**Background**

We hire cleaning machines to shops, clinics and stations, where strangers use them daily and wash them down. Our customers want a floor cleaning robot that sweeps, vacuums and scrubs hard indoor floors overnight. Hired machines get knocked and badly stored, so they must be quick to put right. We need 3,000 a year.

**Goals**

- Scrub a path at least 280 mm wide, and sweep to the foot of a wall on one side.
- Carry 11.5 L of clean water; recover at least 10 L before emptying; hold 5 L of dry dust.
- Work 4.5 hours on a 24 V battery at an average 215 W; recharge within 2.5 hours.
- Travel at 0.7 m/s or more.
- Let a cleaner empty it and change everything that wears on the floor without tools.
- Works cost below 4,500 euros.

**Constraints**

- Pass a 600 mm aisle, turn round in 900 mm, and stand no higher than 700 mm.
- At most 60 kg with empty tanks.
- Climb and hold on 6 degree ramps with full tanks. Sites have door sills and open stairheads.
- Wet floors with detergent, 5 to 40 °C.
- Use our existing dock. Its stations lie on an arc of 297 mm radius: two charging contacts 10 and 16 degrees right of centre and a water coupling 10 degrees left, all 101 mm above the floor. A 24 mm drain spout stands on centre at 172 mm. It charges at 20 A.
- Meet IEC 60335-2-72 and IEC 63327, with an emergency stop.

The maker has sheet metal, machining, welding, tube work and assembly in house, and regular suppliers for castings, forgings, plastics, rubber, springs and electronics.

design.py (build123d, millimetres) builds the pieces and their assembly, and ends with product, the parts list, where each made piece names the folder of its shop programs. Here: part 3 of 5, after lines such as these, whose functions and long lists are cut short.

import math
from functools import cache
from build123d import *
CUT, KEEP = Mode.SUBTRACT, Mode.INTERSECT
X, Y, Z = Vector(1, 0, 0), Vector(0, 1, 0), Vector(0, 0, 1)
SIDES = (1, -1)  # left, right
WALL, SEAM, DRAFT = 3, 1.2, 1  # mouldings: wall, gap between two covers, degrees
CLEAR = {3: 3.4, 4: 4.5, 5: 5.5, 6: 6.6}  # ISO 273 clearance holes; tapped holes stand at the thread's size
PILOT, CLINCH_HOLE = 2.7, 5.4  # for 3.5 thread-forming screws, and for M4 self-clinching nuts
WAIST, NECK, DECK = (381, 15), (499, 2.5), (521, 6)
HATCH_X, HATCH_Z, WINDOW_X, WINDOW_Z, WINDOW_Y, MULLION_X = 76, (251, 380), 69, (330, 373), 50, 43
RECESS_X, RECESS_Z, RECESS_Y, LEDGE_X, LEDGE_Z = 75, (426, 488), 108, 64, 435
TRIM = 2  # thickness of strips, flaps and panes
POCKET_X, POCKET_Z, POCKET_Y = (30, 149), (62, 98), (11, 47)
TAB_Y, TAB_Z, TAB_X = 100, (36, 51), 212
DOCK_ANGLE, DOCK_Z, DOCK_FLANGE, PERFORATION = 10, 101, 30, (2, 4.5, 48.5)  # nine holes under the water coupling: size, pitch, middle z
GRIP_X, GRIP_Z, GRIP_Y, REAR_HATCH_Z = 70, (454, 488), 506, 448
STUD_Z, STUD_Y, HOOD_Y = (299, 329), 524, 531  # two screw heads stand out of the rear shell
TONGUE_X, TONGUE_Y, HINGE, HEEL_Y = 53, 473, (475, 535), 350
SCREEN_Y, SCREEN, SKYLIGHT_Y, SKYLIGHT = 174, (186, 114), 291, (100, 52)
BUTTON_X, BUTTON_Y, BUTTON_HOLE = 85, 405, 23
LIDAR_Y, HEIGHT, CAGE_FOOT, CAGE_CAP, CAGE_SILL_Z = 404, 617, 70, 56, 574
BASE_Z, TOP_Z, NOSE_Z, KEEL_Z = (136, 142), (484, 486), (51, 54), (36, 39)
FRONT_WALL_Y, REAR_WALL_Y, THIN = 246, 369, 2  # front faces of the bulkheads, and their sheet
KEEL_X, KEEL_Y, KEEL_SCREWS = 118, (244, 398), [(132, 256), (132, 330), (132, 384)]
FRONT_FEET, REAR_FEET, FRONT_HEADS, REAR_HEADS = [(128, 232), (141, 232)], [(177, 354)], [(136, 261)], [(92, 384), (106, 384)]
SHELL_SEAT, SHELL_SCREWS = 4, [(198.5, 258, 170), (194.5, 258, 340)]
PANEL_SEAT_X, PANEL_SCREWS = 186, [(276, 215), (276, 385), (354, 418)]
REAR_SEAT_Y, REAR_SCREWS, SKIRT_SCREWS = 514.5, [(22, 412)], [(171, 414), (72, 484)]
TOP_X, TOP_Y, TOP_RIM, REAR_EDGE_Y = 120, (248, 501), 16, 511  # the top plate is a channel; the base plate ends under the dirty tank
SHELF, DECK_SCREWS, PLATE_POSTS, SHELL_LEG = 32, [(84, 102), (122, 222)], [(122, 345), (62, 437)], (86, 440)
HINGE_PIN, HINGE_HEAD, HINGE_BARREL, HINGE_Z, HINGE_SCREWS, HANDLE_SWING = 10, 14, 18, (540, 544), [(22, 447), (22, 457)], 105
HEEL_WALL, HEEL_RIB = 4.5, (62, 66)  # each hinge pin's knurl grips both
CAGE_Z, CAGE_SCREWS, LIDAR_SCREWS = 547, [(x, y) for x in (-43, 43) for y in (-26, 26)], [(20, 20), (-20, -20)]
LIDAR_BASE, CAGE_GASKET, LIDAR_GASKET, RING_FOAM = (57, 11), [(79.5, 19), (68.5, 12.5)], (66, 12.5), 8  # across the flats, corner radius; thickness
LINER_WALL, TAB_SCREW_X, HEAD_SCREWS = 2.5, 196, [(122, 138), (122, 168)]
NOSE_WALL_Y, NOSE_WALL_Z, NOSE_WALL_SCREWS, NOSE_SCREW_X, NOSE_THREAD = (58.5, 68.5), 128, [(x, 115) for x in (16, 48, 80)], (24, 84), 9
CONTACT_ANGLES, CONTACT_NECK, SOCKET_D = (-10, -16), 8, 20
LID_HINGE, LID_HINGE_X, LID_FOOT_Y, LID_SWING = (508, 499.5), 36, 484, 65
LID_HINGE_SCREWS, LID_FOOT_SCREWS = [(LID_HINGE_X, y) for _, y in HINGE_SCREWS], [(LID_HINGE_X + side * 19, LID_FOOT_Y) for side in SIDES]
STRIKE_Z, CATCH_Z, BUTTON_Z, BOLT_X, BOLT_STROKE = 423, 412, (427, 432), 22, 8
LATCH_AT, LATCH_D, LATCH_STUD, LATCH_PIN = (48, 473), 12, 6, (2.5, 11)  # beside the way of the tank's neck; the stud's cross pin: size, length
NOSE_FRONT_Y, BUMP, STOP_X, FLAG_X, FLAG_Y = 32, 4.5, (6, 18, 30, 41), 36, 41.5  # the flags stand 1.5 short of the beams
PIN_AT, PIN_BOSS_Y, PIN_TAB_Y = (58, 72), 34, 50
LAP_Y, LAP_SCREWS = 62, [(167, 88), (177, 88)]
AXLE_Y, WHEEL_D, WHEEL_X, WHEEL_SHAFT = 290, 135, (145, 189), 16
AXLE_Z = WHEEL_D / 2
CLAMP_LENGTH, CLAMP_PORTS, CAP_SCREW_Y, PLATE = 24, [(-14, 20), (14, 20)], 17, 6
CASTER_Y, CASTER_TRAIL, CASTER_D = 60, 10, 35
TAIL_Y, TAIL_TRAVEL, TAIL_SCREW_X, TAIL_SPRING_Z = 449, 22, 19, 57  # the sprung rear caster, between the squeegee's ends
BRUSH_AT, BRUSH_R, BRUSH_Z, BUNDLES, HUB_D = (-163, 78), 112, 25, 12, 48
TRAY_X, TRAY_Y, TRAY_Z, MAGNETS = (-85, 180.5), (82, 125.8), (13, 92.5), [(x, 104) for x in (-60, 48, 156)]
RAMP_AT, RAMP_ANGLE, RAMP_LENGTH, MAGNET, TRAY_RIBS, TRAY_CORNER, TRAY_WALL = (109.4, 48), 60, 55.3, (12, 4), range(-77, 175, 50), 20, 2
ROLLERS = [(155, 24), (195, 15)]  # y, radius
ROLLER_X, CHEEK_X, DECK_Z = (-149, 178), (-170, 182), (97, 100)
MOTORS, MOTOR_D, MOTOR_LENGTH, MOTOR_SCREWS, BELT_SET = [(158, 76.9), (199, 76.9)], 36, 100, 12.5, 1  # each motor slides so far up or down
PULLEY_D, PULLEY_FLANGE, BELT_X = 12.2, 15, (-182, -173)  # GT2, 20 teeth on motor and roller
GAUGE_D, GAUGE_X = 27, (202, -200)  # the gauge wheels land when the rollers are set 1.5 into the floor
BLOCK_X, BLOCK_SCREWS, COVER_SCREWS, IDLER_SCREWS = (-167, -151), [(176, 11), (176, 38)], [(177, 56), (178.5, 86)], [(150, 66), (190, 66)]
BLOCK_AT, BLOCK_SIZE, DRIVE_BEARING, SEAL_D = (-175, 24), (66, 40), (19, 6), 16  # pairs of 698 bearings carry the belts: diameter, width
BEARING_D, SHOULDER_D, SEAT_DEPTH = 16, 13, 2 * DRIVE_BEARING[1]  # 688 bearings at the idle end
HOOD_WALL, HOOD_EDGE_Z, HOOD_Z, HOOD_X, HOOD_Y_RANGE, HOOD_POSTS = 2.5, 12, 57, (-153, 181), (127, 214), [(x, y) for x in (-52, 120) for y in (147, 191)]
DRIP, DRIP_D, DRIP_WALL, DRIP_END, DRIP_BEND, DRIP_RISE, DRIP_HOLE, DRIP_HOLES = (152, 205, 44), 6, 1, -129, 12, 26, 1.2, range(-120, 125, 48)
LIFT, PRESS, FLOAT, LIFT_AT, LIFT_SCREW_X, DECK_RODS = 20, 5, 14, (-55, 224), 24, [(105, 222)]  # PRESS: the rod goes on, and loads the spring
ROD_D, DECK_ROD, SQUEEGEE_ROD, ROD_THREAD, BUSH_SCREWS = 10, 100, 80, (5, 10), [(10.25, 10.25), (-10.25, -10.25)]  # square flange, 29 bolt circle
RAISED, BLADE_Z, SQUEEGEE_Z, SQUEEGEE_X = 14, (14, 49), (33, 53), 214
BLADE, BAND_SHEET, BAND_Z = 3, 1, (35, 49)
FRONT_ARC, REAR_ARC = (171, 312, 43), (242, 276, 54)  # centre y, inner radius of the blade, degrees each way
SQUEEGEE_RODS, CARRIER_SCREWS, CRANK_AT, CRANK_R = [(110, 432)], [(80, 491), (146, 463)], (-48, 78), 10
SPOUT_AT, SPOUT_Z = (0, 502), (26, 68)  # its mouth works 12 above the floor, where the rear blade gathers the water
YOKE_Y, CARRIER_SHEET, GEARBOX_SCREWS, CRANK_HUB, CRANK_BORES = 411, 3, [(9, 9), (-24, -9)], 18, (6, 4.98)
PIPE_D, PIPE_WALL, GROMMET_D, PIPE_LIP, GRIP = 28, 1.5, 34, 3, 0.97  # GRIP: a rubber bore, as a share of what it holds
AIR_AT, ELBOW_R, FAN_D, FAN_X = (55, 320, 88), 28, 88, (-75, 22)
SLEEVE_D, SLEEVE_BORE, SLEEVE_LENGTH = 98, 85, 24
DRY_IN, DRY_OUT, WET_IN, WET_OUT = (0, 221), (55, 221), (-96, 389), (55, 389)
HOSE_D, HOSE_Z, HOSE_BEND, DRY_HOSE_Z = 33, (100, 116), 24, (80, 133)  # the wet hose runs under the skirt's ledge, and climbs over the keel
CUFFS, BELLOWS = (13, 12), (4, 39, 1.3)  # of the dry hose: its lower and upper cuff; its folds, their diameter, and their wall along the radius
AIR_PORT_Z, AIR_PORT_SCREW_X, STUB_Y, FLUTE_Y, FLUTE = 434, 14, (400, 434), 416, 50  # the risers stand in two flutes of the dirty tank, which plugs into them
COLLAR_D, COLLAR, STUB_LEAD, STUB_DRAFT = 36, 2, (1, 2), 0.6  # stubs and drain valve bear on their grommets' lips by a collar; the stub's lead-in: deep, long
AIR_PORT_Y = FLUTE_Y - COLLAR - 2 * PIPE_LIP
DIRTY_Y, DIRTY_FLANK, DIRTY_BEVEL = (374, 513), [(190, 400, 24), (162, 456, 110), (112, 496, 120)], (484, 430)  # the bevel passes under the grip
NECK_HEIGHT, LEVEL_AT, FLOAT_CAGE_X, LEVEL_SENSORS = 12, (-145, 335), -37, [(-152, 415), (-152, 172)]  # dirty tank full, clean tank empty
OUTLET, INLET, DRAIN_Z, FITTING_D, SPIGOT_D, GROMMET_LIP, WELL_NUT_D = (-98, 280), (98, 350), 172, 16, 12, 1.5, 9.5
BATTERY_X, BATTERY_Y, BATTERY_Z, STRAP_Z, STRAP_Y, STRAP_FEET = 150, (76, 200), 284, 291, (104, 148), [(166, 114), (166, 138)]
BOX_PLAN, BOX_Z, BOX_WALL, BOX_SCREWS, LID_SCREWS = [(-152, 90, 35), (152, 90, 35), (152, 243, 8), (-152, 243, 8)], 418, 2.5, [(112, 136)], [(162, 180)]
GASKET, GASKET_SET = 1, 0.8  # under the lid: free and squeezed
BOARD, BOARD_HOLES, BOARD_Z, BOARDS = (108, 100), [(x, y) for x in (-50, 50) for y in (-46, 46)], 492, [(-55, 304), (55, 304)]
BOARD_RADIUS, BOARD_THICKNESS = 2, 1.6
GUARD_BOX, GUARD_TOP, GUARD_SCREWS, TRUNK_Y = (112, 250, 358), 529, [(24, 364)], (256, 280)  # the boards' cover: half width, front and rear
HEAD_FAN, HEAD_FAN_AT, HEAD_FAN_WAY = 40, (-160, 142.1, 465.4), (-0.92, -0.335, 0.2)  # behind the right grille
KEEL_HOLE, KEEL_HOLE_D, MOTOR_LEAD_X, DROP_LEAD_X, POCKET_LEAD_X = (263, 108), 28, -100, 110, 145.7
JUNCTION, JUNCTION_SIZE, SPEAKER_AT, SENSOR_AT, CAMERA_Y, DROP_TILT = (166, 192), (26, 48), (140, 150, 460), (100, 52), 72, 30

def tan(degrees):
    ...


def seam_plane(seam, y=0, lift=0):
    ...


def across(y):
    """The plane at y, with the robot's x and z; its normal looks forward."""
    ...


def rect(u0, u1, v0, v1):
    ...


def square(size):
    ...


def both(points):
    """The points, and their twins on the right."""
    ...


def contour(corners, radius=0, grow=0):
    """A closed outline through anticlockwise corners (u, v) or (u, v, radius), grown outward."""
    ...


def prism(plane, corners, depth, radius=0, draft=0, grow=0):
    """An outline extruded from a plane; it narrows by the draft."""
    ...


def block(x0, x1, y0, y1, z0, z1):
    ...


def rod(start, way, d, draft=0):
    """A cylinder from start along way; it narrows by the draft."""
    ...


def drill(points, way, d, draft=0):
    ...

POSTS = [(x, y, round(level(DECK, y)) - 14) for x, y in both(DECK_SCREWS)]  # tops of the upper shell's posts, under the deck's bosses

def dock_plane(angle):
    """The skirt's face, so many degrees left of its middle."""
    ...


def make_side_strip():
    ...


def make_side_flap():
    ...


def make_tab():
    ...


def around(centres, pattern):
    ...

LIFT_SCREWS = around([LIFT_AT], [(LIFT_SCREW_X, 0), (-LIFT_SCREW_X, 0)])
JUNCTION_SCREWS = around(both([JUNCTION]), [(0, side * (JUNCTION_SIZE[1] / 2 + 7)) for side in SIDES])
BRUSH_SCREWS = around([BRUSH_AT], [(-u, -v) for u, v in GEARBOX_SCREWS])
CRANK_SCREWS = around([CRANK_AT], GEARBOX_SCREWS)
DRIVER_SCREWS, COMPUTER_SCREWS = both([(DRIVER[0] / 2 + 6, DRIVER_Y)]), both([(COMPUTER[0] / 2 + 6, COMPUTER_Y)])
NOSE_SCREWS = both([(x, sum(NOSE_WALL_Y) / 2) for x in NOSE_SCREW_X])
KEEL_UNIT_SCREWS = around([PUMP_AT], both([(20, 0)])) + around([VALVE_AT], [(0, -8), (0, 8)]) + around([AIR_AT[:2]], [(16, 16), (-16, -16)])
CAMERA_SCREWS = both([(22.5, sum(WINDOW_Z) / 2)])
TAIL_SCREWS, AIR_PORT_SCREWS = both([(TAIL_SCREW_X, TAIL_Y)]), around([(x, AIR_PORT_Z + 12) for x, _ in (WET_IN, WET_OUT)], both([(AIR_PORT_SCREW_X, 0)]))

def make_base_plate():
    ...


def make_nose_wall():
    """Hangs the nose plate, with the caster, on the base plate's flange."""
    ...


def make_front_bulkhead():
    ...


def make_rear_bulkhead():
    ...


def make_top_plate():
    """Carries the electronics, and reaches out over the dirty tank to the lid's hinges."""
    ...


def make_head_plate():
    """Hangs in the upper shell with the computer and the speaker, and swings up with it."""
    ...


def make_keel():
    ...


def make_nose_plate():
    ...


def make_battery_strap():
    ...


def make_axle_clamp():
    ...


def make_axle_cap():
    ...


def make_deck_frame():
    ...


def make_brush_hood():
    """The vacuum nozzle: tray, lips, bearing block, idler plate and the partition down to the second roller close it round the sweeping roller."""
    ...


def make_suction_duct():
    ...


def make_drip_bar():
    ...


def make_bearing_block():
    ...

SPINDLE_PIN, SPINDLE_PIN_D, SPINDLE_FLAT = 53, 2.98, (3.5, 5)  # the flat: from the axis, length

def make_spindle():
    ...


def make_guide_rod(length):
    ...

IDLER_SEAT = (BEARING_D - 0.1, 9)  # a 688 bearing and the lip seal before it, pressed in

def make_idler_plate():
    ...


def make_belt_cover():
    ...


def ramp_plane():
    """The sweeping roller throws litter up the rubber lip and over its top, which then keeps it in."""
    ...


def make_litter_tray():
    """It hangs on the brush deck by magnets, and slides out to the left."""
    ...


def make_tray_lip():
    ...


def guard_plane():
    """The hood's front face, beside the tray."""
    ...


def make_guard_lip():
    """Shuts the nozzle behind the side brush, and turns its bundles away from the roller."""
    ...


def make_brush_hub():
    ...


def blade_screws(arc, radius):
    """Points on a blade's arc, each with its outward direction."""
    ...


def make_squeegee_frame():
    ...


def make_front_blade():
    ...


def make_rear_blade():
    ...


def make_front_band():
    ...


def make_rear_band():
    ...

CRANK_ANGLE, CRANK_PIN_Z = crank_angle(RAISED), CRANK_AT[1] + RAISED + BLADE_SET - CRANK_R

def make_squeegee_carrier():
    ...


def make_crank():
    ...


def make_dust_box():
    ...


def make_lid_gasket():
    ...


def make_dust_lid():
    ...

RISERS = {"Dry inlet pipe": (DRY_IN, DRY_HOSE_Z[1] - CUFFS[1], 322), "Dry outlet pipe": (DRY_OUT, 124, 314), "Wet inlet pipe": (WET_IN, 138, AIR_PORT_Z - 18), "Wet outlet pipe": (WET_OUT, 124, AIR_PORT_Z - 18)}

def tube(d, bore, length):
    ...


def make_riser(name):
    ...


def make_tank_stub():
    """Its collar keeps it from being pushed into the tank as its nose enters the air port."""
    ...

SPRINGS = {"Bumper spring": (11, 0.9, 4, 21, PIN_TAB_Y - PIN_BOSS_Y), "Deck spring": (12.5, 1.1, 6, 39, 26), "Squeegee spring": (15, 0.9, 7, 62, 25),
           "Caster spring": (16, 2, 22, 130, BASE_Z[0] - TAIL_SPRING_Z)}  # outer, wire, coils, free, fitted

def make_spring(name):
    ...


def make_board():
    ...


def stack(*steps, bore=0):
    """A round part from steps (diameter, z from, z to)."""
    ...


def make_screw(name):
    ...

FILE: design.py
def make_hexagon(flats, height, bore):
    with BuildPart() as nut:
        with BuildSketch():
            RegularPolygon(flats / 2, 6, major_radius=False)
            Circle(bore / 2, mode=CUT)
        extrude(amount=height)
    return nut.part


def make_lock_nut(d, flats, hexagon, height):
    with BuildPart() as nut:
        add([make_hexagon(flats, hexagon, d), rod((0, 0, hexagon), Z * (height - hexagon), 0.94 * flats, 21)])
        drill([(0, 0, 0)], Z * height, d)
    return nut.part


def make_case(body, holes=(), cuts=()):
    """A bought unit: its bodies, less its holes (start, way, diameter) and pockets."""
    with BuildPart() as case:
        add(body)
        if holes or cuts:
            add([rod(*hole) for hole in holes] + list(cuts), mode=CUT)
    return case.part


def make_wheel_stator():
    x0, x1 = WHEEL_X
    return make_case([rod((KEEL_X + 0.5, 0, 0), X * (x1 - 3 - KEEL_X), WHEEL_SHAFT), rod((x0 + 7, 0, 0), X * (x1 - x0 - 14), 104)], cuts=[block(KEEL_X, x0 - 2, -9, 9, -9, -6.5)])


def make_wheel_rotor():
    x0, x1 = WHEEL_X
    with BuildPart() as rotor:
        add(rod((x0, 0, 0), X * (x1 - x0), 116))
        drill([(x0 + 5, 0, 0)], X * (x1 - x0 - 10), 106)
        drill([(x0, 0, 0)], X * (x1 - x0 - 2), WHEEL_SHAFT + 0.06)
        with BuildSketch(Plane.YZ.offset(x1)):
            Circle(43)
            Circle(41, mode=CUT)
            with PolarLocations(51, 12):  # cover screws
                Circle(2.5)
        extrude(amount=-1.5, mode=CUT)
    return rotor.part


def make_tyre():
    x0, x1 = WHEEL_X
    with BuildPart() as tyre:
        add(rod((x0 + 1, 0, 0), X * (x1 - x0 - 2), WHEEL_D))
        chamfer(tyre.edges().filter_by(GeomType.CIRCLE), 3)
        drill([(x0, 0, 0)], X * (x1 - x0), 116)
        for x, start in ((x0 + 4, 0), (x1 - 20, 5)):
            with BuildSketch(Plane.YZ.offset(x)), PolarLocations(WHEEL_D / 2, 36, start):
                Rectangle(3, 2.5)
            extrude(amount=16, mode=CUT)
    return tyre.part


def make_caster_fork():
    leg = prism(Plane.YZ.offset(-3), [(-9, 42, 0), (CASTER_TRAIL - 7, 10, 5), (CASTER_TRAIL + 7, 10, 5), (13, 42, 0)], 6)
    return make_case([stack((30, 40, 45), (8, 45, 49)), leg], [((-4, CASTER_TRAIL, CASTER_D / 2), X * 8, 5.06)])


def make_caster_wheel():
    with BuildPart() as wheel:
        add([rod((side * 3.3, 0, 0), X * side * 9.5, CASTER_D) for side in SIDES])
        chamfer(wheel.edges().filter_by(GeomType.CIRCLE), 1.5)
        add(rod((-4, 0, 0), X * 8, 5))
        add([rod((side * 12.8, 0, 0), X * side * -1, 22) for side in SIDES], mode=CUT)
    return wheel.part


def make_caster_housing():
    top = BASE_Z[0]
    body = [stack((26, NOSE_Z[0] + TAIL_TRAVEL + 3, top)), prism(Plane.XY.offset(top - 3), rect(-TAIL_SCREW_X - 6, TAIL_SCREW_X + 6, -13, 13), 3, 6)]
    return make_case(body, [((0, 0, 0), Z * top, 20.08), ((0, 0, top - TAIL_TRAVEL - 5), Z * 40, 22.08), *(((x, 0, top), Z * -3, CLEAR[4]) for x, _ in TAIL_SCREWS)])


def make_caster_plunger():
    top = BASE_Z[0] - TAIL_TRAVEL
    return make_case([stack((30, 45, NOSE_Z[0]), (20, NOSE_Z[0], top - 5), (22, top - 5, top))], [((0, 0, 45), Z * 4, 8.06), ((0, 0, TAIL_SPRING_Z), Z * top, 16.6)])


def make_gauge_wheel():
    with BuildPart() as wheel:
        add(stack((GAUGE_D, -6, 2.8), bore=5.06))
        chamfer(wheel.edges().filter_by(GeomType.CIRCLE).filter_by(lambda edge: edge.radius > 10), 1)
        drill([(0, 0, 0.2)], Z * -7, GAUGE_D - 7)
    return wheel.part


GEARBOX_HOLES = [(-u, -v) for u, v in GEARBOX_SCREWS]


def make_gearmotor():
    return make_case([prism(Plane.XY, rect(-15, 31, -16, 16), 22, 3), rod((30, 0, 12), X * 32, 23)], [((0, 0, 0), Z * 18, 6.06), *(((u, v, 0), Z * 8, 3) for u, v in GEARBOX_HOLES)])


def make_output_shaft(length, flat):
    return make_case([stack((6, -length, 18))], cuts=[block(2.5, 4, -4, 4, -length, flat - length)])


def make_bristles():
    with BuildPart() as brush:
        add(stack((38, BRUSH_Z + 1.5, BRUSH_Z + 4.5), bore=29))
        for k in range(BUNDLES):
            out = X.rotate(Axis.Z, 360 / BUNDLES * k)
            root, tip = out * 17 + Z * (BRUSH_Z + 2.2), out * BRUSH_R + Z * 1.6
            if k in (2, 3):
                knee = root + (tip - root) * 0.12
                path = Edge.make_spline([knee, Vector(66, 39, 5) if k == 3 else Vector(82, 34, 3)], [tip - root, Vector(1, 0, -0.15)])
                add([rod(root, knee - root, 3), Solid.sweep(Face(Wire.make_circle(1.5, Plane(knee, z_dir=tip - root))), path)])
            else:
                add(rod(root, tip - root, 3))
    return brush.part


def roller(body):
    """Adds the idler stub, and the socket with a slot for the spindle's pin."""
    x0, x1 = ROLLER_X
    ends = [rod((x1 - 1, 0, 0), X * (CHEEK_X[1] - x1 + 5), 10), rod((CHEEK_X[1], 0, 0), X * IDLER_SEAT[1], 8)]
    return make_case([*body, *ends], [((x0, 0, 0), X * 23, 10.1)], [block(x0, x0 + 17, -8.3, 8.3, -1.55, 1.55)])


def make_sweeping_roller():
    x0, x1 = ROLLER_X
    row = Plane.YZ.offset(x0 + 3) * Face(contour(rect(12, ROLLERS[0][1] - 0.1, -2, 2)))
    strip = Solid.extrude_linear_with_rotation(row, (x0 + 3, 0, 0), X * (x1 - x0 - 6), 180)
    return roller([rod((x0, 0, 0), X * (x1 - x0), 28), *(strip.rotate(Axis.X, a) for a in range(0, 360, 60))])


def make_scrubbing_roller():
    return roller([rod((ROLLER_X[0], 0, 0), X * (ROLLER_X[1] - ROLLER_X[0]), 2 * ROLLERS[1][1])])


def make_roller_motor():
    return make_case([stack((MOTOR_D, -MOTOR_LENGTH, 0), (12, 0, 2))], [((0, 0, -70), Z * 75, 6.06), ((0, 0, -62), Z * 52, 17), *(((side * MOTOR_SCREWS, 0, 0), Z * -6, 3) for side in SIDES)])


def make_pulley(bore, start):
    return make_case([stack((10.5, start, 4), (PULLEY_FLANGE, 4, 5), (PULLEY_D, 5, 16), (14, 16, 21), bore=bore)], [((0, 0, 18.5), X * 8, 3)])


def make_motor_shaft():
    return make_case([stack((6, -70, 21), (16, -61, -11))], cuts=[block(2.5, 4, -4, 4, 16, 21)])


def make_belt(k):
    with BuildPart() as belt:
        with BuildSketch(Plane.YZ.offset(BELT_X[0])):
            for back, mode in ((1.3, Mode.ADD), (0, CUT)):
                SlotCenterPoint((Vector(*ROLLERS[k]) + Vector(*MOTORS[k])) / 2, MOTORS[k], PULLEY_D + 2 * back, mode=mode)
        extrude(amount=BELT_X[1] - BELT_X[0])
    return belt.part


def make_lift_actuator():
    body = [prism(Plane.XY, square(36), 108, 5), prism(Plane.XY, rect(-30, 30, -11, 11), 3, 4)]
    return make_case(body, [((0, 0, 0), Z * 7, 14), ((0, 0, 0), Z * 20, 10.06), ((0, 0, 20 - PRESS), Z * (10 + PRESS + LIFT), 14.06), *(((side * LIFT_SCREW_X, 0, 0), Z * 3, CLEAR[4]) for side in SIDES)])


def make_lift_rod():
    """Thread, a stem on which the deck floats, the spring's pilot and collar, rod and piston."""
    stop, collar = DECK_Z[1] + FLOAT, DECK_Z[1] + SPRINGS["Deck spring"][4]
    return stack((6, 88, stop), (9, stop, collar), (13, collar, collar + 2), (10, collar + 2, BASE_Z[1] + 20), (14, BASE_Z[1] + 20, BASE_Z[1] + 30))


def make_linear_bush():
    return make_case([stack((19, 0, 55)), prism(Plane.XY, square(30), 6, 3)], [((0, 0, 0), Z * 55, ROD_D), *(((u, v, 0), Z * 6, CLEAR[4]) for u, v in BUSH_SCREWS)])


def make_fan_housing():
    x0, x1 = FAN_X
    vents = [block(-45, -9, -3, 3, 30, 50).rotate(Axis.X, a) for a in range(120, 241, 20)]
    return make_case([rod((x0, 0, 0), X * (x1 - x0), FAN_D)], [((x1, 0, 0), X * -13, GROMMET_D), ((x1 - 12, 0, 0), X * -58, FAN_D - 8), ((x0 + 4, 0, 0), X * 30, 8.06)], vents)


def make_impeller():
    with BuildPart() as impeller:
        add([rod((FAN_X[0] + 4, 0, 0), X * 68, 8), rod((FAN_X[0] + 30, 0, 0), X * 28, 36), rod((-5, 0, 0), X * 2, 74)])
        with BuildSketch(Plane.YZ.offset(-3)), PolarLocations(24, 9):
            Rectangle(24, 1.5, rotation=35)
        extrude(amount=10)
    return impeller.part


DIVERTER_SCREWS = [(16, 16), (-16, -16)]


def make_diverter():
    floor = KEEL_Z[1] - AIR_AT[2]
    body = [prism(Plane.XY.offset(floor), square(52), 26 - floor, 5), rod((0, -40, 0), Y * 80, PIPE_D), rod((0, 0, 0), X * -43, PIPE_D)]
    return make_case(body, [((0, -40, 0), Y * 80, 24), ((0, 0, 0), X * -43, 24), ((0, 0, -17), Z * 34, 40.1), ((0, 0, -30), Z * 14, 8.06), *(((u, v, floor), Z * 8, 4) for u, v in DIVERTER_SCREWS)])


def make_diverter_plug():
    return make_case([stack((40, -17, 17), (8, -30, -17))], [((0, 0, 0), X * -21, 23), ((0, 0, 0), Y * -21, 23)], [block(-8, 0.5, -8, 0.5, -7, 7)])


def make_elbow(riser):
    """From the diverter's port, along y, round and up to a riser."""
    run = abs(riser[1] - AIR_AT[1])
    with BuildPart() as elbow:
        with BuildLine(Plane.YZ):
            FilletPolyline((26.5, 0), (run, 0), (run, 47.5), radius=ELBOW_R)
        with BuildSketch(across(26.5)):
            Circle(PIPE_D / 2 + 3.5)
            Circle(PIPE_D * GRIP / 2, mode=CUT)
        sweep()
    return elbow.part


def make_dry_hose():
    """Deep, thin folds between the cuffs take the brush deck's lift."""
    (z0, z1), (count, d, wall), bore = DRY_HOSE_Z, BELLOWS, PIPE_D * GRIP / 2
    low, high = z0 + CUFFS[0], z1 - CUFFS[1]
    folds = [(d / 2 if k % 2 else bore + wall, low + (high - low) * k / (2 * count)) for k in range(2 * count + 1)]
    outside = [(HOSE_D / 2, z0), (HOSE_D / 2, low), *folds, (HOSE_D / 2, high), (HOSE_D / 2, z1)]
    with BuildPart() as hose:
        with BuildSketch(Plane.XZ):
            Polygon((bore, z0), *outside, (bore, z1), *[(r - wall, z) for r, z in reversed(folds)], align=None)
        revolve(axis=Axis.Z)
    return hose.part


def make_wet_hose():
    start = SQUEEGEE_Z[1] + 2
    with BuildPart() as hose:
        with BuildLine():
            FilletPolyline((*SPOUT_AT, start), (*SPOUT_AT, HOSE_Z[0]), (*WET_IN, HOSE_Z[1]), (*WET_IN, RISERS["Wet inlet pipe"][1] + 14), radius=HOSE_BEND)
        with BuildSketch(Plane((*SPOUT_AT, start))):
            Circle(HOSE_D / 2)
            Circle(PIPE_D * GRIP / 2, mode=CUT)
        sweep()
    return hose.part


def make_air_port():
    """A riser is glued into it from below; the tank's stub plugs into its grommet from behind."""
    front, rear = REAR_WALL_Y + THIN - WET_IN[1], AIR_PORT_Y - WET_IN[1]
    holes = [((0, 0, -30), Z * 12, PIPE_D + 0.1), ((0, 0, -30), Z * 44, 25), ((0, 0, 0), Y * 30, 24), ((0, rear, 0), Y * -10, PIPE_D + 1), ((0, rear, 0), Y * -6, GROMMET_D)]
    return make_case([prism(across(front), rect(-20, 20, -30, 20), front - rear, 6)], holes + [((side * AIR_PORT_SCREW_X, front, 12), Y * 7, 4) for side in SIDES])


def make_drain_valve():
    return make_case([stack((PIPE_D, -10, 11), (COLLAR_D, PIPE_LIP, PIPE_LIP + COLLAR))], [((0, 0, -10), Z * 14, 24), ((0, 0, 11), Z * -5, 24)])


def make_pump():
    return make_case([prism(Plane.XY, rect(-30, 30, -11, 11), 28, 3), *(rod((x, 0, 28), Z * 8, 9) for x in (-22, 22))], [((x, 0, 0), Z * 8, 4) for x in (-20, 20)])


def make_water_valve():
    return make_case([prism(Plane.XY, rect(-11, 11, -14, 14), 22, 3), rod((0, 3, 22), Z * 24, 20), rod((0, 0, 14), X * -19, 9), rod((0, 0, 14), Y * -20, 9)], [((0, y, 0), Z * 8, 4) for y in (-8, 8)])


def make_grommet(pipe, hole, lip, length=6):
    return stack((hole / GRIP, 0, length), (hole + 2 * lip, -lip, 0), bore=pipe * GRIP)


def make_tank_fitting(d, length, line, poppet):
    """line: the tube that its push-in port takes. poppet: the thickness of a valve's disc, which is shut at rest."""
    body = stack((SPIGOT_D, -GROMMET_LIP, 7), (26, -4, -GROMMET_LIP), (d, -length, -4), (line + 5, -length - 6, -length))
    return make_case([body], [((0, 0, -6), Z * 13, 7), ((0, 0, -6 - poppet), Z * -length, line - 1)])


def make_float_cage():
    """A head on the stub's end; beside it hangs a cage, in which the ball rises against the head's mouth."""
    x = FLOAT_CAGE_X
    slots = [Pos(x, 0, 0) * block(-4, 4, -20, 20, -32, -2).rotate(Axis.Z, a) for a in (0, 60, 120)]
    body = [prism(Plane.XY.offset(2), rect(x - 18, 18, -18, 18), 20, 17), prism(Plane.XY.offset(-17), square(36), 30, 6), rod((x, 0, 2), Z * -40, 35)]
    holes = [((0, -18, 0), Y * 8, PIPE_D + 0.1), ((0, -18, 0), Y * 20, 25), ((0, 0, -12), Z * 32, 22), ((x, 0, 2), Z * 18, 22), ((x, 0, 2), Z * -37, 30)]
    return make_case(body, holes, [block(x, 0, -11, 11, 4, 20), *slots])


def make_deflector():
    return make_case([stack((34, -10, 28))], [((0, 0, -10), Z * 10, PIPE_D + 0.1), ((0, 0, 0), Z * 25, 25), ((0, 0, 13), X * -20, 21)])


def make_tank_cap(d, wall):
    return make_case([stack(((d - 2 * wall) / GRIP, -9, 0), (d, 0, 3))], [((0, 0, 3), Z * -9, d - 2 * wall - 8)])


def make_filter():
    with BuildPart() as element:
        add(prism(Plane.XY, rect(-26, 72, -20, 18), 58, 3))
        drill([(0, 0, 0)], Z * 15, PIPE_D + 4)
        add(block(-18, 64, -10, 8, 14, 52), mode=CUT)
        add([block(x, x + 2, -21, -14, 20, 53) for x in range(-20, 68, 5)], mode=CUT)  # pleats
    return element.part


def bag_form(inset):
    lower = prism(Plane.XY.offset(299 + inset), BOX_PLAN, BOX_Z - 301 - 2 * inset, 0, 0, -4.5 - inset)
    upper = prism(Plane.XY.offset(BOX_Z - 6), rect(-126, 126, 127, 231), 56 - inset, 16, 0, -inset)
    return lower + upper - block(25 - inset, 160, 197 - inset, 250, 290, 360 + inset)


def make_dust_bag():
    return make_case([bag_form(0) - bag_form(1.5), rod((*DRY_IN, 299), Z * 12, 34)], [((*DRY_IN, 298), Z * 14, PIPE_D * GRIP)])


def make_battery():
    with BuildPart() as pack:
        add(prism(Plane.XY.offset(BASE_Z[1]), rect(-BATTERY_X, BATTERY_X, *BATTERY_Y), BATTERY_Z - BASE_Z[1], 6))
        add(block(BATTERY_X - 1, BATTERY_X + 8, 170, 192, 236, 256))  # keyed socket
    return pack.part


def make_electronics_case(size, *more):
    w, d, h = size
    fins = [block(x - 2, x + 2, -d, d, h - 7, h) for x in range(8 - w // 2, w // 2 - 6, 8)]
    body = [prism(Plane.XY, rect(-w / 2, w / 2, -d / 2, d / 2), h, 3).cut(*fins), prism(Plane.XY, rect(-w / 2 - 12, w / 2 + 12, -12, 12), 2, 3), *more]
    return make_case(body, [((side * (w / 2 + 6), 0, 0), Z * 2, CLEAR[4]) for side in SIDES])


def make_head_fan():
    with BuildPart() as fan:
        add(prism(Plane.XY, square(HEAD_FAN), -10, 3))
        drill([(0, 0, 0)], Z * -10, HEAD_FAN - 3)
        add(stack((18, -10, -1)))
        with BuildSketch(Plane.XY.offset(-8)), PolarLocations(13.5, 7):
            Rectangle(12, 1.2, rotation=25)
        extrude(amount=6)
    return fan.part


def make_junction():
    w, d = (size / 2 for size in JUNCTION_SIZE)
    body = [prism(Plane.XY.offset(-20), rect(-w, w, -d, d), 40, 2, 0, -0.2), prism(Plane.XY, rect(-w, w, -d - 12, d + 12), 3, 3)]
    return make_case(body, [((0, side * (d + 7), 0), Z * 3, CLEAR[4]) for side in SIDES])


def make_lidar():
    sill = CAGE_SILL_Z - CAGE_Z + WALL
    with BuildPart() as lidar:
        add([prism(Plane.XY, square(LIDAR_BASE[0]), sill, LIDAR_BASE[1]), stack((48, sill, sill + 20), (42, sill + 20, sill + 34))])
        chamfer(lidar.edges().sort_by(Axis.Z)[-1], 2)
        drill([(*p, 0) for p in LIDAR_SCREWS], Z * 6, 3)
    return lidar.part


def make_display():
    w, h = SCREEN
    return make_case([prism(Plane.XY, rect(-w / 2, w / 2, -h / 2, h / 2), TRIM, 4), prism(Plane.XY, rect(-w / 2, w / 2, -h / 2, h / 2), -9, 6, 0, -8)])


def make_camera_bar():
    return make_case([prism(Plane.XY, rect(-48, 48, -11, 11), 13, 10.5)], [((x, 0, 13), Z * -1.5, d) for x, d in ((-34, 12), (34, 12))], [block(-8, 8, -6, 6, 12, 14)])


def make_front_camera():
    return make_case([prism(Plane.XY, rect(-66, 66, -10, 10), 18, 4)], [*(((x, 0, 0), Z * 6, 3) for x, _ in CAMERA_SCREWS), *(((x, 0, 18), Z * -1.5, 10) for x in (-55, -10, 10, 55))])


def make_bumper_sensor(side):
    ear = block(0, -side * 14.5, -4.5, 4.5, 0, 2)
    return make_case([block(-5.5, 5.5, -4, 6, 0, 18), ear], [((-side * 10, 0, 0), Z * 2, CLEAR[3])], [block(-1.6, 1.6, -5, 7, 6, 19)])


def make_drop_sensor():
    """It looks forward and down under the bumper's lip, at the floor 110 ahead of the caster."""
    look, eye = Vector(0, -1, -tan(DROP_TILT)).normalized(), Vector(0, -13, -6)
    body = prism(Plane.YZ.offset(-14), [(eye.Y + 5 * tan(DROP_TILT), -11), (5, -11), (5, 0), (eye.Y - 6 * tan(DROP_TILT), 0)], 28)
    return make_case([body], [((0, 0, 0), Z * -11, CLEAR[3]), *((eye + X * x + look, look * -2, 6) for x in (-8, 8))])


def hinge_sector(x, start, end, length, reach):
    """A slice of a hinge's barrel, from x inward, for its end stop; angles rise from the rear."""
    fan = [(reach * math.cos(a), reach * math.sin(a)) for a in (math.radians(start + (end - start) * k / 4) for k in range(5))]
    return prism(Plane.YZ.offset(x), [(0, 0), *fan], -math.copysign(length, x))


def make_hinge_pin(side):
    return make_case([rod((side * 18, 0, 0), X * side * 32, HINGE_PIN), rod((side * 50, 0, 0), X * side * (HEEL_RIB[1] - 50), HINGE_HEAD), hinge_sector(side * 44, 5, 45, 6, HINGE_BARREL / 2)])


def make_hinge_leaf(side):
    top, holes = HINGE_Z[0] - HINGE[1], [(side * x, y - HINGE[0], 0) for x, y in HINGE_SCREWS + LID_HINGE_SCREWS]
    body = [rod((side * 16, 0, 0), X * side * 28, HINGE_BARREL), block(side * 16, side * 44, holes[0][1] - 6, 0, top - 4, top)]
    return make_case(body, [((side * 18, 0, 0), X * side * 27, HINGE_PIN), *((p, Z * top, CLEAR[4]) for p in holes)], [hinge_sector(side * 44, 5 - HANDLE_SWING, 45, 6.2, HINGE_BARREL / 2 + 1)])


def make_lid_hinge_arm():
    """The swan neck passes under the rear shell's edge, and is screwed to the hinge plate through the handle's leaf."""
    (y, z), top, front = LID_HINGE, HINGE_Z[0] - 4, HINGE_SCREWS[0][1] - 6
    neck = [(y, z - 7), (y, z - 2.5), (481, z - 2.5, 3), (465.5, 520, 4), (465.5, top), (front, top), (front, top - 4), (461, top - 4), (461, 518.5, 8), (478.5, z - 7, 7)]
    body = [prism(Plane.YZ.offset(-7), neck, 14), rod((-7, y, z), X * 14, 14), rod((-13, y, z), X * 26, 8), Pos(0, y, z) * hinge_sector(13, 5, 45, 4, 6)]
    return make_case(body, [((0, v, top), Z * -4, CLEAR[4]) for _, v in LID_HINGE_SCREWS])


def make_lid_hinge_foot():
    (y, z), floor, reach = LID_HINGE, TOP_Z[1], LID_FOOT_SCREWS[0][0] - LID_HINGE_X
    cheek = [(LID_FOOT_Y, floor), (y - 9, floor), (y - 6, z - 7), (y, z - 7), (y, z + 7), (y - 8, z + 5)]
    body = [prism(Plane.XY.offset(floor), rect(-reach - 5, reach + 5, LID_FOOT_Y - 9, LID_FOOT_Y + 12), 4, 2)]
    body += [part for x in (-15, 7.2) for part in (prism(Plane.YZ.offset(x), cheek, 7.8), rod((x, y, z), X * 7.8, 14))]
    return make_case(body, [((-13, y, z), X * 26, 8), *(((side * reach, LID_FOOT_Y, floor), Z * 4, 4) for side in SIDES)], [Pos(0, y, z) * hinge_sector(13, 5 - LID_SWING, 45, 4.2, 6.6)])


def make_lid_latch():
    """Bonded under the ledge of the camera recess."""
    y, top = 66.6, LEDGE_Z - LINER_WALL - 0.1
    body = prism(Plane.YZ.offset(-32), [(y, STRIKE_Z), (y + 26, STRIKE_Z), (y + 26, top + 26 * tan(2)), (y + 0.8, top + 0.8 * tan(2)), (y, top - 0.8)], 64)
    return make_case([body], cuts=[block(-BOLT_X + 1, BOLT_X - 1, y, 80 + BOLT_STROKE, BUTTON_Z[0] + 0.2, BUTTON_Z[1] - 0.7), block(-10.1, 10.1, CAMERA_Y + 3, CAMERA_Y + 6 + BOLT_STROKE, STRIKE_Z, BUTTON_Z[0] + 1)])


def make_lid_bolt():
    """Button and hook; the hook's ramp pushes it back as the lid shuts."""
    y = CAMERA_Y + 3
    hook = [(y, CATCH_Z - 7), (y + 3, CATCH_Z - 7), (y + 3, BUTTON_Z[0] + 1), (y, BUTTON_Z[0] + 1), (y, CATCH_Z), (y - 4, CATCH_Z), (y - 4, CATCH_Z - 1)]
    return make_case([block(-BOLT_X + 1.1, BOLT_X - 1.1, 58, 80, BUTTON_Z[0] + 0.3, BUTTON_Z[1] - 0.8), prism(Plane.YZ.offset(-10), hook, 20)])


def make_latch_wing():
    """Its z looks out of the grip's floor."""
    d, length = LATCH_PIN
    z = TOP_Y[1] - THIN - GRIP_Y - d / 2 - 0.1
    return make_case([stack((LATCH_STUD, z - 3, 2.1), (14, 2.1, 4)), prism(Plane.XY.offset(4), rect(-13, 13, -1.5, 1.5), 8, 1), rod((0, -length / 2, z), Y * length, d)])


def make_charging_socket():
    return make_case([stack((SOCKET_D, -20, -0.3), (SOCKET_D + 10, -6, -3.3))], [((0, 0, 0), Z * -12, SOCKET_D - 4)])


def make_ring_lug():
    return make_case([prism(Plane.XY, rect(-9, 5, -5, 5), 1, 4), rod((-7, 0, -1.5), X * -11, 5)], [((0, 0, 0), Z, 5.3)])


def make_stop_cap():
    with BuildPart() as cap:
        add(stack((31, 2.5, 9.5)))
        fillet(cap.edges().sort_by(Axis.Z)[-1], 5)
        add(stack((16, -6, 2.5)))
    return cap.part


# ---------------------------------------------------------------- assembly
def facing(point, way, x=None):
    """The place of a part whose z looks along way."""
    return Plane(Vector(point), x_dir=x, z_dir=way).location


def down(points, z):
    """Screws that go down from z."""
    return [Pos(x, y, z) for x, y in points]


def up(points, z):
    return [facing((x, y, z), -Z) for x, y in points]


def sideways(x, points, out):
    return [facing((x, y, z), X * out, Y * out) for y, z in points]


def rearward(y, points, out=1):
    return [facing((x, y, z), Y * out, Z) for x, z in points]


def on_the_right(plane):
    """A plane's twin on the right, upright like it and looking outward."""
    origin, along, out = (Vector(-v.X, v.Y, v.Z) for v in (plane.origin, plane.x_dir, plane.z_dir))
    return facing(origin, out, -along)


AXLE = [Pos(0, AXLE_Y, AXLE_Z) * Rot(0, 0, a) for a in (0, 180)]
CRANK_PLANE = Plane((CRANK_AT[0], KEEL_Y[1], CRANK_AT[1]), -X, -Y)
CRANK_PLACE = facing((CRANK_AT[0], YOKE_Y - 1, CRANK_AT[1]), -Y, X) * Rot(0, 0, CRANK_ANGLE)
BUTTONS = [seam_plane(DECK, BUTTON_Y).location * Pos(side * BUTTON_X, 0, 0) for side in (-1, 1)]
PANE_PLANE = Plane((0, WINDOW_Y - 0.05, sum(WINDOW_Z) / 2), X, -Y)
CONTACTS, COUPLING = [dock_plane(angle).location for angle in CONTACT_ANGLES], dock_plane(DOCK_ANGLE).location
LATCH = facing((LATCH_AT[0], GRIP_Y, LATCH_AT[1]), Y, X)
GAUGES = [facing((x, *ROLLERS[1]), X * x) for x in GAUGE_X]
WET_PORTS = [(x, AIR_PORT_Z) for x, _ in (WET_IN, WET_OUT)]
LEVEL_PLACES = [facing((x, y, z), way, X) for (x, z), y, way in zip(LEVEL_SENSORS, (REAR_WALL_Y + THIN, REAR_WALL_Y), (Y, -Y))]
BAND_SCREWS = [facing(p, -way) for p, way in blade_screws(FRONT_ARC, FRONT_ARC[1] - BAND_SHEET)] + [facing(p, way) for p, way in blade_screws(REAR_ARC, REAR_ARC[1] + BLADE + BAND_SHEET)]
SCREWS = {  # name: size, places. Machine screws come with a thread-locking patch, all but the thumb screws.
    "Keel screw": ("ISO7380 M5x8", up(both(KEEL_SCREWS), BASE_Z[0] - 3)),
    "Clamp screw": ("ISO4762 M6x16", [p for side in SIDES for p in sideways(side * (KEEL_X - 3), around([(AXLE_Y, AXLE_Z)], CLAMP_PORTS), -side)]),
    "Cap screw": ("ISO4762 M5x16", up(both([(KEEL_X + CLAMP_LENGTH / 2, AXLE_Y + side * CAP_SCREW_Y) for side in SIDES]), AXLE_Z - 6.5 - PLATE)),
    "Keel unit screw": ("ISO7380 M4x8", up(KEEL_UNIT_SCREWS, KEEL_Z[0])),
    "Crank motor screw": ("ISO7045 M3x8", [facing((x, KEEL_Y[1] + 3, z), Y) for x, z in CRANK_SCREWS]),
    "Upper bush screw": ("ISO4762 M4x10", down(around(both(DECK_RODS), BUSH_SCREWS), BASE_Z[1] + 6)),
    "Lower bush screw": ("ISO4762 M4x10", up(around(both(SQUEEGEE_RODS), BUSH_SCREWS), BASE_Z[0] - 6)),

    "Base screw": ("ISO7380 M4x8", down(LIFT_SCREWS + JUNCTION_SCREWS, BASE_Z[1] + 3)),
    "Rear caster screw": ("ISO7380 M4x8", up(TAIL_SCREWS, BASE_Z[0] - 3)),
    "Strap screw": ("ISO7380 M4x6", down(both(STRAP_FEET), BASE_Z[1] + THIN)),
    "Front foot screw": ("ISO7380 M4x10", up(both(FRONT_FEET), BASE_Z[0])),
    "Rear foot screw": ("ISO7380 M4x6", down(both(REAR_FEET), BASE_Z[1] + THIN)),
    "Top plate screw": ("ISO7380 M4x6", down(both(FRONT_HEADS + REAR_HEADS), TOP_Z[1])),
    "Driver screw": ("ISO7380 M4x6", down(DRIVER_SCREWS, TOP_Z[1] + 2)),
    "Computer screw": ("ISO7380 M4x6", down(COMPUTER_SCREWS, TOP_Z[1] + 2)),
    "Head screw": ("TAPPING 3.5x13", up(both(HEAD_SCREWS), TOP_Z[0])),
    "Board screw": ("ISO7045 M3x6", down(around(BOARDS, BOARD_HOLES), BOARD_Z + BOARD_THICKNESS)),
    "Camera screw": ("ISO7045 M3x6", [facing((x, CAMERA_Y + THIN, z), Y) for x, z in CAMERA_SCREWS]),
    "Box screw": ("ISO7380 M4x8", down(both(BOX_SCREWS), STRAP_Z + BOX_WALL)),
    "Lid screw": ("DIN464 M4x8", down(both(LID_SCREWS), BOX_Z + GASKET_SET + BOX_WALL)),
    "Nose wall screw": ("ISO4762 M5x16", rearward(NOSE_WALL_Y[0], both(NOSE_WALL_SCREWS), -1)),
    "Nose screw": ("ISO7380 M5x10", up(NOSE_SCREWS, NOSE_Z[0])),
    "Brush motor screw": ("ISO7045 M3x8", up(BRUSH_SCREWS, NOSE_Z[0])),
    "Drop sensor screw": ("ISO7380 M3x16", up(both([SENSOR_AT]), NOSE_Z[0] - 11)),
    "Bumper sensor screw": ("ISO7045 M3x6", down(both([(FLAG_X - 10, 42)]), NOSE_Z[1] + 2)),
    "Tab screw": ("TAPPING 2.9x9.5", up(both([(TAB_SCREW_X, TAB_Y)]), TAB_Z[1] - 2)),
    "Lap screw": ("TAPPING 3.5x9.5", rearward(LAP_Y + THIN, both(LAP_SCREWS))),
    "Block screw": ("ISO7380 M4x12", sideways(CHEEK_X[0], BLOCK_SCREWS, -1)),
    "Motor screw": ("ISO7045 M3x8", sideways(CHEEK_X[0], around(MOTORS, both([(MOTOR_SCREWS, 0)])), -1)),
    "Belt cover screw": ("ISO7045 M3x6", sideways(CHEEK_X[0] - 2, COVER_SCREWS, -1)),
    "Idler screw": ("DIN464 M4x8", sideways(CHEEK_X[1] + WALL, IDLER_SCREWS, 1)),
    "Hood screw": ("ISO7045 M3x6", up(HOOD_POSTS, DECK_Z[0] - HOOD_WALL)),
    "Deck rod screw": ("ISO7380 M5x10", up(both(DECK_RODS), DECK_Z[0])),
    "Squeegee rod screw": ("ISO7380 M5x10", up(both(SQUEEGEE_RODS), SQUEEGEE_Z[1])),
    "Carrier screw": ("TAPPING 3.5x13", down(both(CARRIER_SCREWS), SQUEEGEE_Z[1] + CARRIER_SHEET)),
    "Band screw": ("TAPPING 2.9x13", BAND_SCREWS),
    "Skirt screw": ("ISO7380 M4x8", up(both(SKIRT_SCREWS), BASE_Z[0] - WALL)),
    "Shell screw": ("ISO7380 M4x8", [p for side in SIDES for x, y, z in SHELL_SCREWS for p in sideways(side * (x + SHELL_SEAT), [(y, z)], side)]),
    "Panel screw": ("ISO7380 M4x8", [p for side in SIDES for p in sideways(side * (PANEL_SEAT_X + WALL), PANEL_SCREWS, side)]),
    "Tank screw": ("ISO7380 M5x12", rearward(REAR_SEAT_Y + WALL, both(REAR_SCREWS))),
    "Stud screw": ("ISO7380 M5x20", rearward(STUD_Y, [(0, z) for z in STUD_Z])),
    "Air port screw": ("ISO7380 M4x8", rearward(REAR_WALL_Y, AIR_PORT_SCREWS, -1)),
    "Board cover screw": ("ISO7380 M4x6", down(both(GUARD_SCREWS), TOP_Z[1] + THIN)),
    "Lid foot screw": ("ISO7380 M4x6", up(both(LID_FOOT_SCREWS), TOP_Z[0])),
    "Lid arm screw": ("ISO7380 M4x12", up(both(LID_HINGE_SCREWS), HINGE_Z[0] - 8)),
    "Deck screw": ("TAPPING 3.5x13", [facing((x, y, z - WALL), -Z) for x, y, z in POSTS]),
    "Post screw": ("TAPPING 3.5x16", up(both(PLATE_POSTS), HINGE_Z[0] - WALL)),
    "Hinge screw": ("ISO7380 M4x8", up(both(HINGE_SCREWS), HINGE_Z[0] - 4)),
    "Cage screw": ("TAPPING 3.5x16", up(around([(0, LIDAR_Y)], CAGE_SCREWS), HINGE_Z[0])),
    "Lidar screw": ("ISO7045 M3x8", up(around([(0, LIDAR_Y)], LIDAR_SCREWS), HINGE_Z[0])),
}
CLINCH_NUTS = [(host, SCREWS[name][1][k] * Pos(0, 0, -grip - THIN) * Rot(180, 0, 0)) for host, name, grip, picks in (  # behind these screws, in the thin sheets
    ("Front bulkhead-1", "Shell screw", SHELL_SEAT, range(4)), ("Front bulkhead-1", "Panel screw", WALL, (0, 1, 3, 4)), ("Front bulkhead-1", "Front foot screw", PLATE, range(4)),
    ("Front bulkhead-1", "Top plate screw", THIN, (0, 3)), ("Rear bulkhead-1", "Panel screw", WALL, (2, 5)), ("Rear bulkhead-1", "Top plate screw", THIN, (1, 2, 4, 5)),
    ("Top plate-1", "Board cover screw", THIN, range(2)), ("Top plate-1", "Driver screw", 2, range(2)), ("Head plate-1", "Computer screw", 2, range(2)),
    ("Battery strap-1", "Box screw", BOX_WALL, range(2)), ("Deck frame-1", "Idler screw", WALL + DECK_Z[1] - DECK_Z[0] - THIN, range(2))) for k in picks]


def at(piece, places):
    return [place * piece for place in places]


def screws(name):
    return at(make_screw(SCREWS[name][0]), SCREWS[name][1])


if __name__ == "__main__":
    inner_ring, outer_ring, grommet = tube(10.6, 8, 5), tube(16, 11, 5), make_grommet(PIPE_D, GROMMET_D, PIPE_LIP)
    bearings, drive_bearings = sideways(CHEEK_X[1] + 4, ROLLERS, 1), [p for k in (0, 1) for p in sideways(BLOCK_X[0] + k * DRIVE_BEARING[1], ROLLERS, 1)]
    pulleys, motors, gearmotor, board = sideways(BLOCK_X[0], ROLLERS, -1), sideways(BLOCK_X[0], MOTORS, -1), make_gearmotor(), make_board()
    pins, pocket_wall = [facing((x, PIN_BOSS_Y, z), Y) for x, z in both([PIN_AT])], Vector(POCKET_X[1] + 0.95 - 43 * tan(2), 38, sum(POCKET_Z) / 2)
    strip, flap, fork, wheel, shoulder_screw = make_side_strip(), make_side_flap(), make_caster_fork(), make_caster_wheel(), stack((4, -6, 0), (5, 0, 3), (9, 3, 6))
    magnet, fan_place = stack((MAGNET[0], 0, MAGNET[1])), facing(HEAD_FAN_AT, HEAD_FAN_WAY, Z.cross(Vector(HEAD_FAN_WAY)))
    assembly = Compound(children=[
        make_base_plate(),  # Base plate-1
        make_keel(),  # Keel-1
        make_nose_plate(),  # Nose plate-1
        make_nose_wall(),  # Nose wall-1
        make_front_bulkhead(),  # Front bulkhead-1
        make_rear_bulkhead(),  # Rear bulkhead-1
        make_top_plate(),  # Top plate-1
        make_head_plate(),  # Head plate-1
        make_battery_strap(),  # Battery strap-1
        *at(stack((CLINCH_HOLE, -0.9, 0), (7.9, 0, 2), bore=4), [place for _, place in CLINCH_NUTS]),  # Clinch nut
        *at(make_axle_clamp(), [p * Pos(KEEL_X, 0, 0) for p in AXLE]),  # Axle clamp
        *at(make_axle_cap(), [p * Pos(KEEL_X + CLAMP_LENGTH / 2, 0, -6.5 - PLATE) for p in AXLE]),  # Axle cap
        *at(make_wheel_stator(), AXLE),  # Wheel stator
        *at(make_wheel_rotor(), AXLE),  # Wheel rotor
        *at(make_tyre(), AXLE),  # Tyre
        Pos(0, CASTER_Y, 0) * make_case([stack((30, 45, NOSE_Z[0]), (10, NOSE_Z[0], 68))], [((0, 0, 45), Z * 4, 8.06)]),  # Caster stem-1
        Pos(0, CASTER_Y, 0) * fork,  # Caster fork-1
        Pos(0, CASTER_Y + CASTER_TRAIL, CASTER_D / 2) * wheel,  # Caster wheel-1
        Pos(0, CASTER_Y, NOSE_Z[1]) * make_lock_nut(10, 16, 8.4, 11.4),  # Caster nut-1
        Pos(0, TAIL_Y, 0) * make_caster_housing(),  # Rear caster housing-1
        Pos(0, TAIL_Y, 0) * make_caster_plunger(),  # Rear caster plunger-1
        Pos(0, TAIL_Y, 0) * fork,  # Rear caster fork-1
        Pos(0, TAIL_Y + CASTER_TRAIL, CASTER_D / 2) * wheel,  # Rear caster wheel-1
        Pos(0, TAIL_Y, TAIL_SPRING_Z) * make_spring("Caster spring"),  # Caster spring-1
        Pos(*BRUSH_AT, NOSE_Z[1]) * gearmotor,  # Side brush motor-1
        Pos(*BRUSH_AT, NOSE_Z[1]) * make_output_shaft(NOSE_Z[1] - BRUSH_Z - 4.5, 16.5),  # Side brush shaft-1
        Pos(*BRUSH_AT, 0) * make_brush_hub(),  # Brush hub-1
        Pos(*BRUSH_AT, BRUSH_Z + 4.5 - MAGNET[1]) * magnet,  # Hub magnet-1
        Pos(*BRUSH_AT, 0) * make_bristles(),  # Bristles-1
        make_litter_tray(),  # Litter tray-1
        ramp_plane().location * make_tray_lip(),  # Tray lip-1
        *at(magnet, down(MAGNETS, DECK_Z[0] - MAGNET[1])),  # Tray magnet
        guard_plane().location * make_guard_lip(),  # Guard lip-1
        *at(make_tab(), [Pos(0, TAB_Y, 0) * Rot(0, 0, a) for a in (0, 180)]),  # Yellow tab
        make_deck_frame(),  # Deck frame-1
        make_brush_hood(),  # Brush hood-1
        make_suction_duct(),  # Suction duct-1
        Pos(0, *DRIP[1:]) * make_drip_bar(),  # Drip bar-1
        facing((DRIP_END, *DRIP[1:]), X) * stack((DRIP_D - 2, 0, 5), (DRIP_D, -1.5, 0)),  # Drip bar plug-1
        Pos(*DRIP[:2], DRIP[2] + DRIP_RISE) * make_case([stack((11, -12, 10), bore=3)], [((0, 0, 0), Z * -12, DRIP_D - 0.1)]),  # Drip reducer-1
        facing((BLOCK_X[1], 0, 0), -X, -Y) * make_bearing_block(),  # Bearing block-1
        *at(tube(DRIVE_BEARING[0], 12, DRIVE_BEARING[1]), drive_bearings),  # Drive bearing outer
        *at(tube(11.5, 8, DRIVE_BEARING[1]), drive_bearings),  # Drive bearing inner
        *at(outer_ring, bearings),  # Bearing outer
        *at(inner_ring, bearings),  # Bearing inner
        *at(tube(SEAL_D, 9.8, 4), sideways(BLOCK_X[0] + SEAT_DEPTH, ROLLERS, 1) + sideways(CHEEK_X[1], ROLLERS, 1)),  # Lip seal
        *at(make_spindle(), sideways(BLOCK_X[0] - 21, ROLLERS, 1)),  # Spindle
        *at(stack((3, 0, 16)), [facing((BLOCK_X[0] - 21 + SPINDLE_PIN, y - 8, z), Y) for y, z in ROLLERS]),  # Drive pin
        Pos(0, *ROLLERS[0]) * make_sweeping_roller(),  # Sweeping roller-1
        Pos(0, *ROLLERS[1]) * make_scrubbing_roller(),  # Scrubbing roller-1
        *at(make_pulley(8, 0), pulleys),  # Roller pulley
        *at(stack((3, -3, 0)), [facing((BLOCK_X[0] - 18.5, y - flat - 3, z), -Y) for flat, axes in ((SPINDLE_FLAT[0], ROLLERS), (2.5, MOTORS)) for y, z in axes]),  # Pulley set screw
        *at(make_roller_motor(), motors),  # Roller motor
        *at(make_motor_shaft(), motors),  # Roller motor rotor
        *at(make_pulley(6, 3), motors),  # Motor pulley
        make_belt(0),  # Sweeping belt-1
        make_belt(1),  # Scrubbing belt-1
        make_belt_cover(),  # Belt cover-1
        make_idler_plate(),  # Idler plate-1
        *at(stack((5, -6, 0), bore=4), GAUGES),  # Gauge insert
        *at(make_gauge_wheel(), GAUGES),  # Gauge wheel
        *at(shoulder_screw, GAUGES),  # Gauge pin
        *at(make_guide_rod(DECK_ROD), down(both(DECK_RODS), DECK_Z[1])),  # Deck rod
        *at(make_guide_rod(SQUEEGEE_ROD), down(both(SQUEEGEE_RODS), SQUEEGEE_Z[1] + CARRIER_SHEET)),  # Squeegee rod
        *at(make_linear_bush(), down(both(DECK_RODS), BASE_Z[1]) + [Pos(x, y, BASE_Z[0]) * Rot(180, 0, 90) for x, y in both(SQUEEGEE_RODS)]),  # Linear bush
        Pos(*LIFT_AT, BASE_Z[1]) * make_lift_actuator(),  # Lift actuator-1
        Pos(*LIFT_AT, 0) * make_lift_rod(),  # Lift rod-1
        Pos(*LIFT_AT, DECK_Z[1]) * make_spring("Deck spring"),  # Deck spring-1
        facing((*LIFT_AT, DECK_Z[0]), -Z) * make_lock_nut(6, 10, 5.2, 7),  # Lift nut-1
        make_squeegee_frame(),  # Squeegee frame-1
        make_front_blade(),  # Front blade-1
        make_rear_blade(),  # Rear blade-1
        make_front_band(),  # Front band-1
        make_rear_band(),  # Rear band-1
        make_squeegee_carrier(),  # Squeegee carrier-1
        *at(make_spring("Squeegee spring"), down(both(SQUEEGEE_RODS), SQUEEGEE_Z[1] + CARRIER_SHEET)),  # Squeegee spring
        CRANK_PLANE.location * gearmotor,  # Crank motor-1
        CRANK_PLACE * Pos(0, 0, 12) * Rot(0, 0, 90) * make_output_shaft(12, 8),  # Crank shaft-1
        CRANK_PLACE * make_crank(),  # Crank-1
        CRANK_PLACE * Pos(CRANK_R, 0, -6) * stack((5, 0, 12)),  # Crank pin-1
        CRANK_PLACE * facing((0, 8.5, PLATE / 2), Y) * stack((3, -6, 0)),  # Crank set screw-1
        Pos(0, *AIR_AT[1:]) * make_fan_housing(),  # Fan housing-1
        Pos(0, *AIR_AT[1:]) * make_impeller(),  # Fan impeller-1
        *at(tube(SLEEVE_D, SLEEVE_BORE, SLEEVE_LENGTH), [p for x in (FAN_X[0] + 1, FAN_X[1] - 26) for p in sideways(x, [AIR_AT[1:]], 1)]),  # Fan sleeve
        Pos(*AIR_AT) * make_diverter(),  # Air diverter-1
        Pos(*AIR_AT) * make_diverter_plug(),  # Diverter plug-1
        Pos(*AIR_AT) * Rot(0, 0, 180) * make_elbow(DRY_OUT),  # Suction hose-1
        Pos(*AIR_AT) * make_elbow(WET_OUT),  # Outlet hose-1
        Pos(*DRY_IN, 0) * make_dry_hose(),  # Dry hose-1
        make_wet_hose(),  # Wet hose-1
        Pos(*DRY_IN, RISERS["Dry inlet pipe"][1]) * make_riser("Dry inlet pipe"),  # Dry inlet pipe-1
        Pos(*DRY_OUT, RISERS["Dry outlet pipe"][1]) * make_riser("Dry outlet pipe"),  # Dry outlet pipe-1
        Pos(*WET_IN, RISERS["Wet inlet pipe"][1]) * make_riser("Wet inlet pipe"),  # Wet inlet pipe-1
        Pos(*WET_OUT, RISERS["Wet outlet pipe"][1]) * make_riser("Wet outlet pipe"),  # Wet outlet pipe-1
        *at(make_air_port(), down([WET_IN, WET_OUT], AIR_PORT_Z)),  # Air port
        *at(make_tank_stub(), rearward(STUB_Y[0], WET_PORTS)),  # Tank stub
        *at(grommet, up([DRY_IN, DRY_OUT, WET_OUT], BASE_Z[1]) + down([DRY_IN, DRY_OUT], STRAP_Z) + sideways(FAN_X[1], [AIR_AT[1:]], -1) + rearward(AIR_PORT_Y, WET_PORTS, -1)),  # Pipe grommet
        *at(grommet, rearward(FLUTE_Y, WET_PORTS) + rearward(DIRTY_Y[1], [(0, DRAIN_Z)], -1)),  # Tank grommet
        *at(make_grommet(25, KEEL_HOLE_D, GROMMET_LIP, 3), [p for side in SIDES for p in sideways(side * (KEEL_X - 3), [KEEL_HOLE], side)]),  # Cable grommet
        make_dust_box(),  # Dust box-1
        Pos(0, 0, BOX_Z) * make_lid_gasket(),  # Lid gasket-1
        Pos(0, 0, GASKET_SET) * make_dust_lid(),  # Dust lid-1
        *at(stack((5, -8, 0), bore=4), down(both(LID_SCREWS), BOX_Z)),  # Lid insert
        make_dust_bag(),  # Dust bag-1
        Pos(*DRY_OUT, 299) * make_filter(),  # Air filter-1
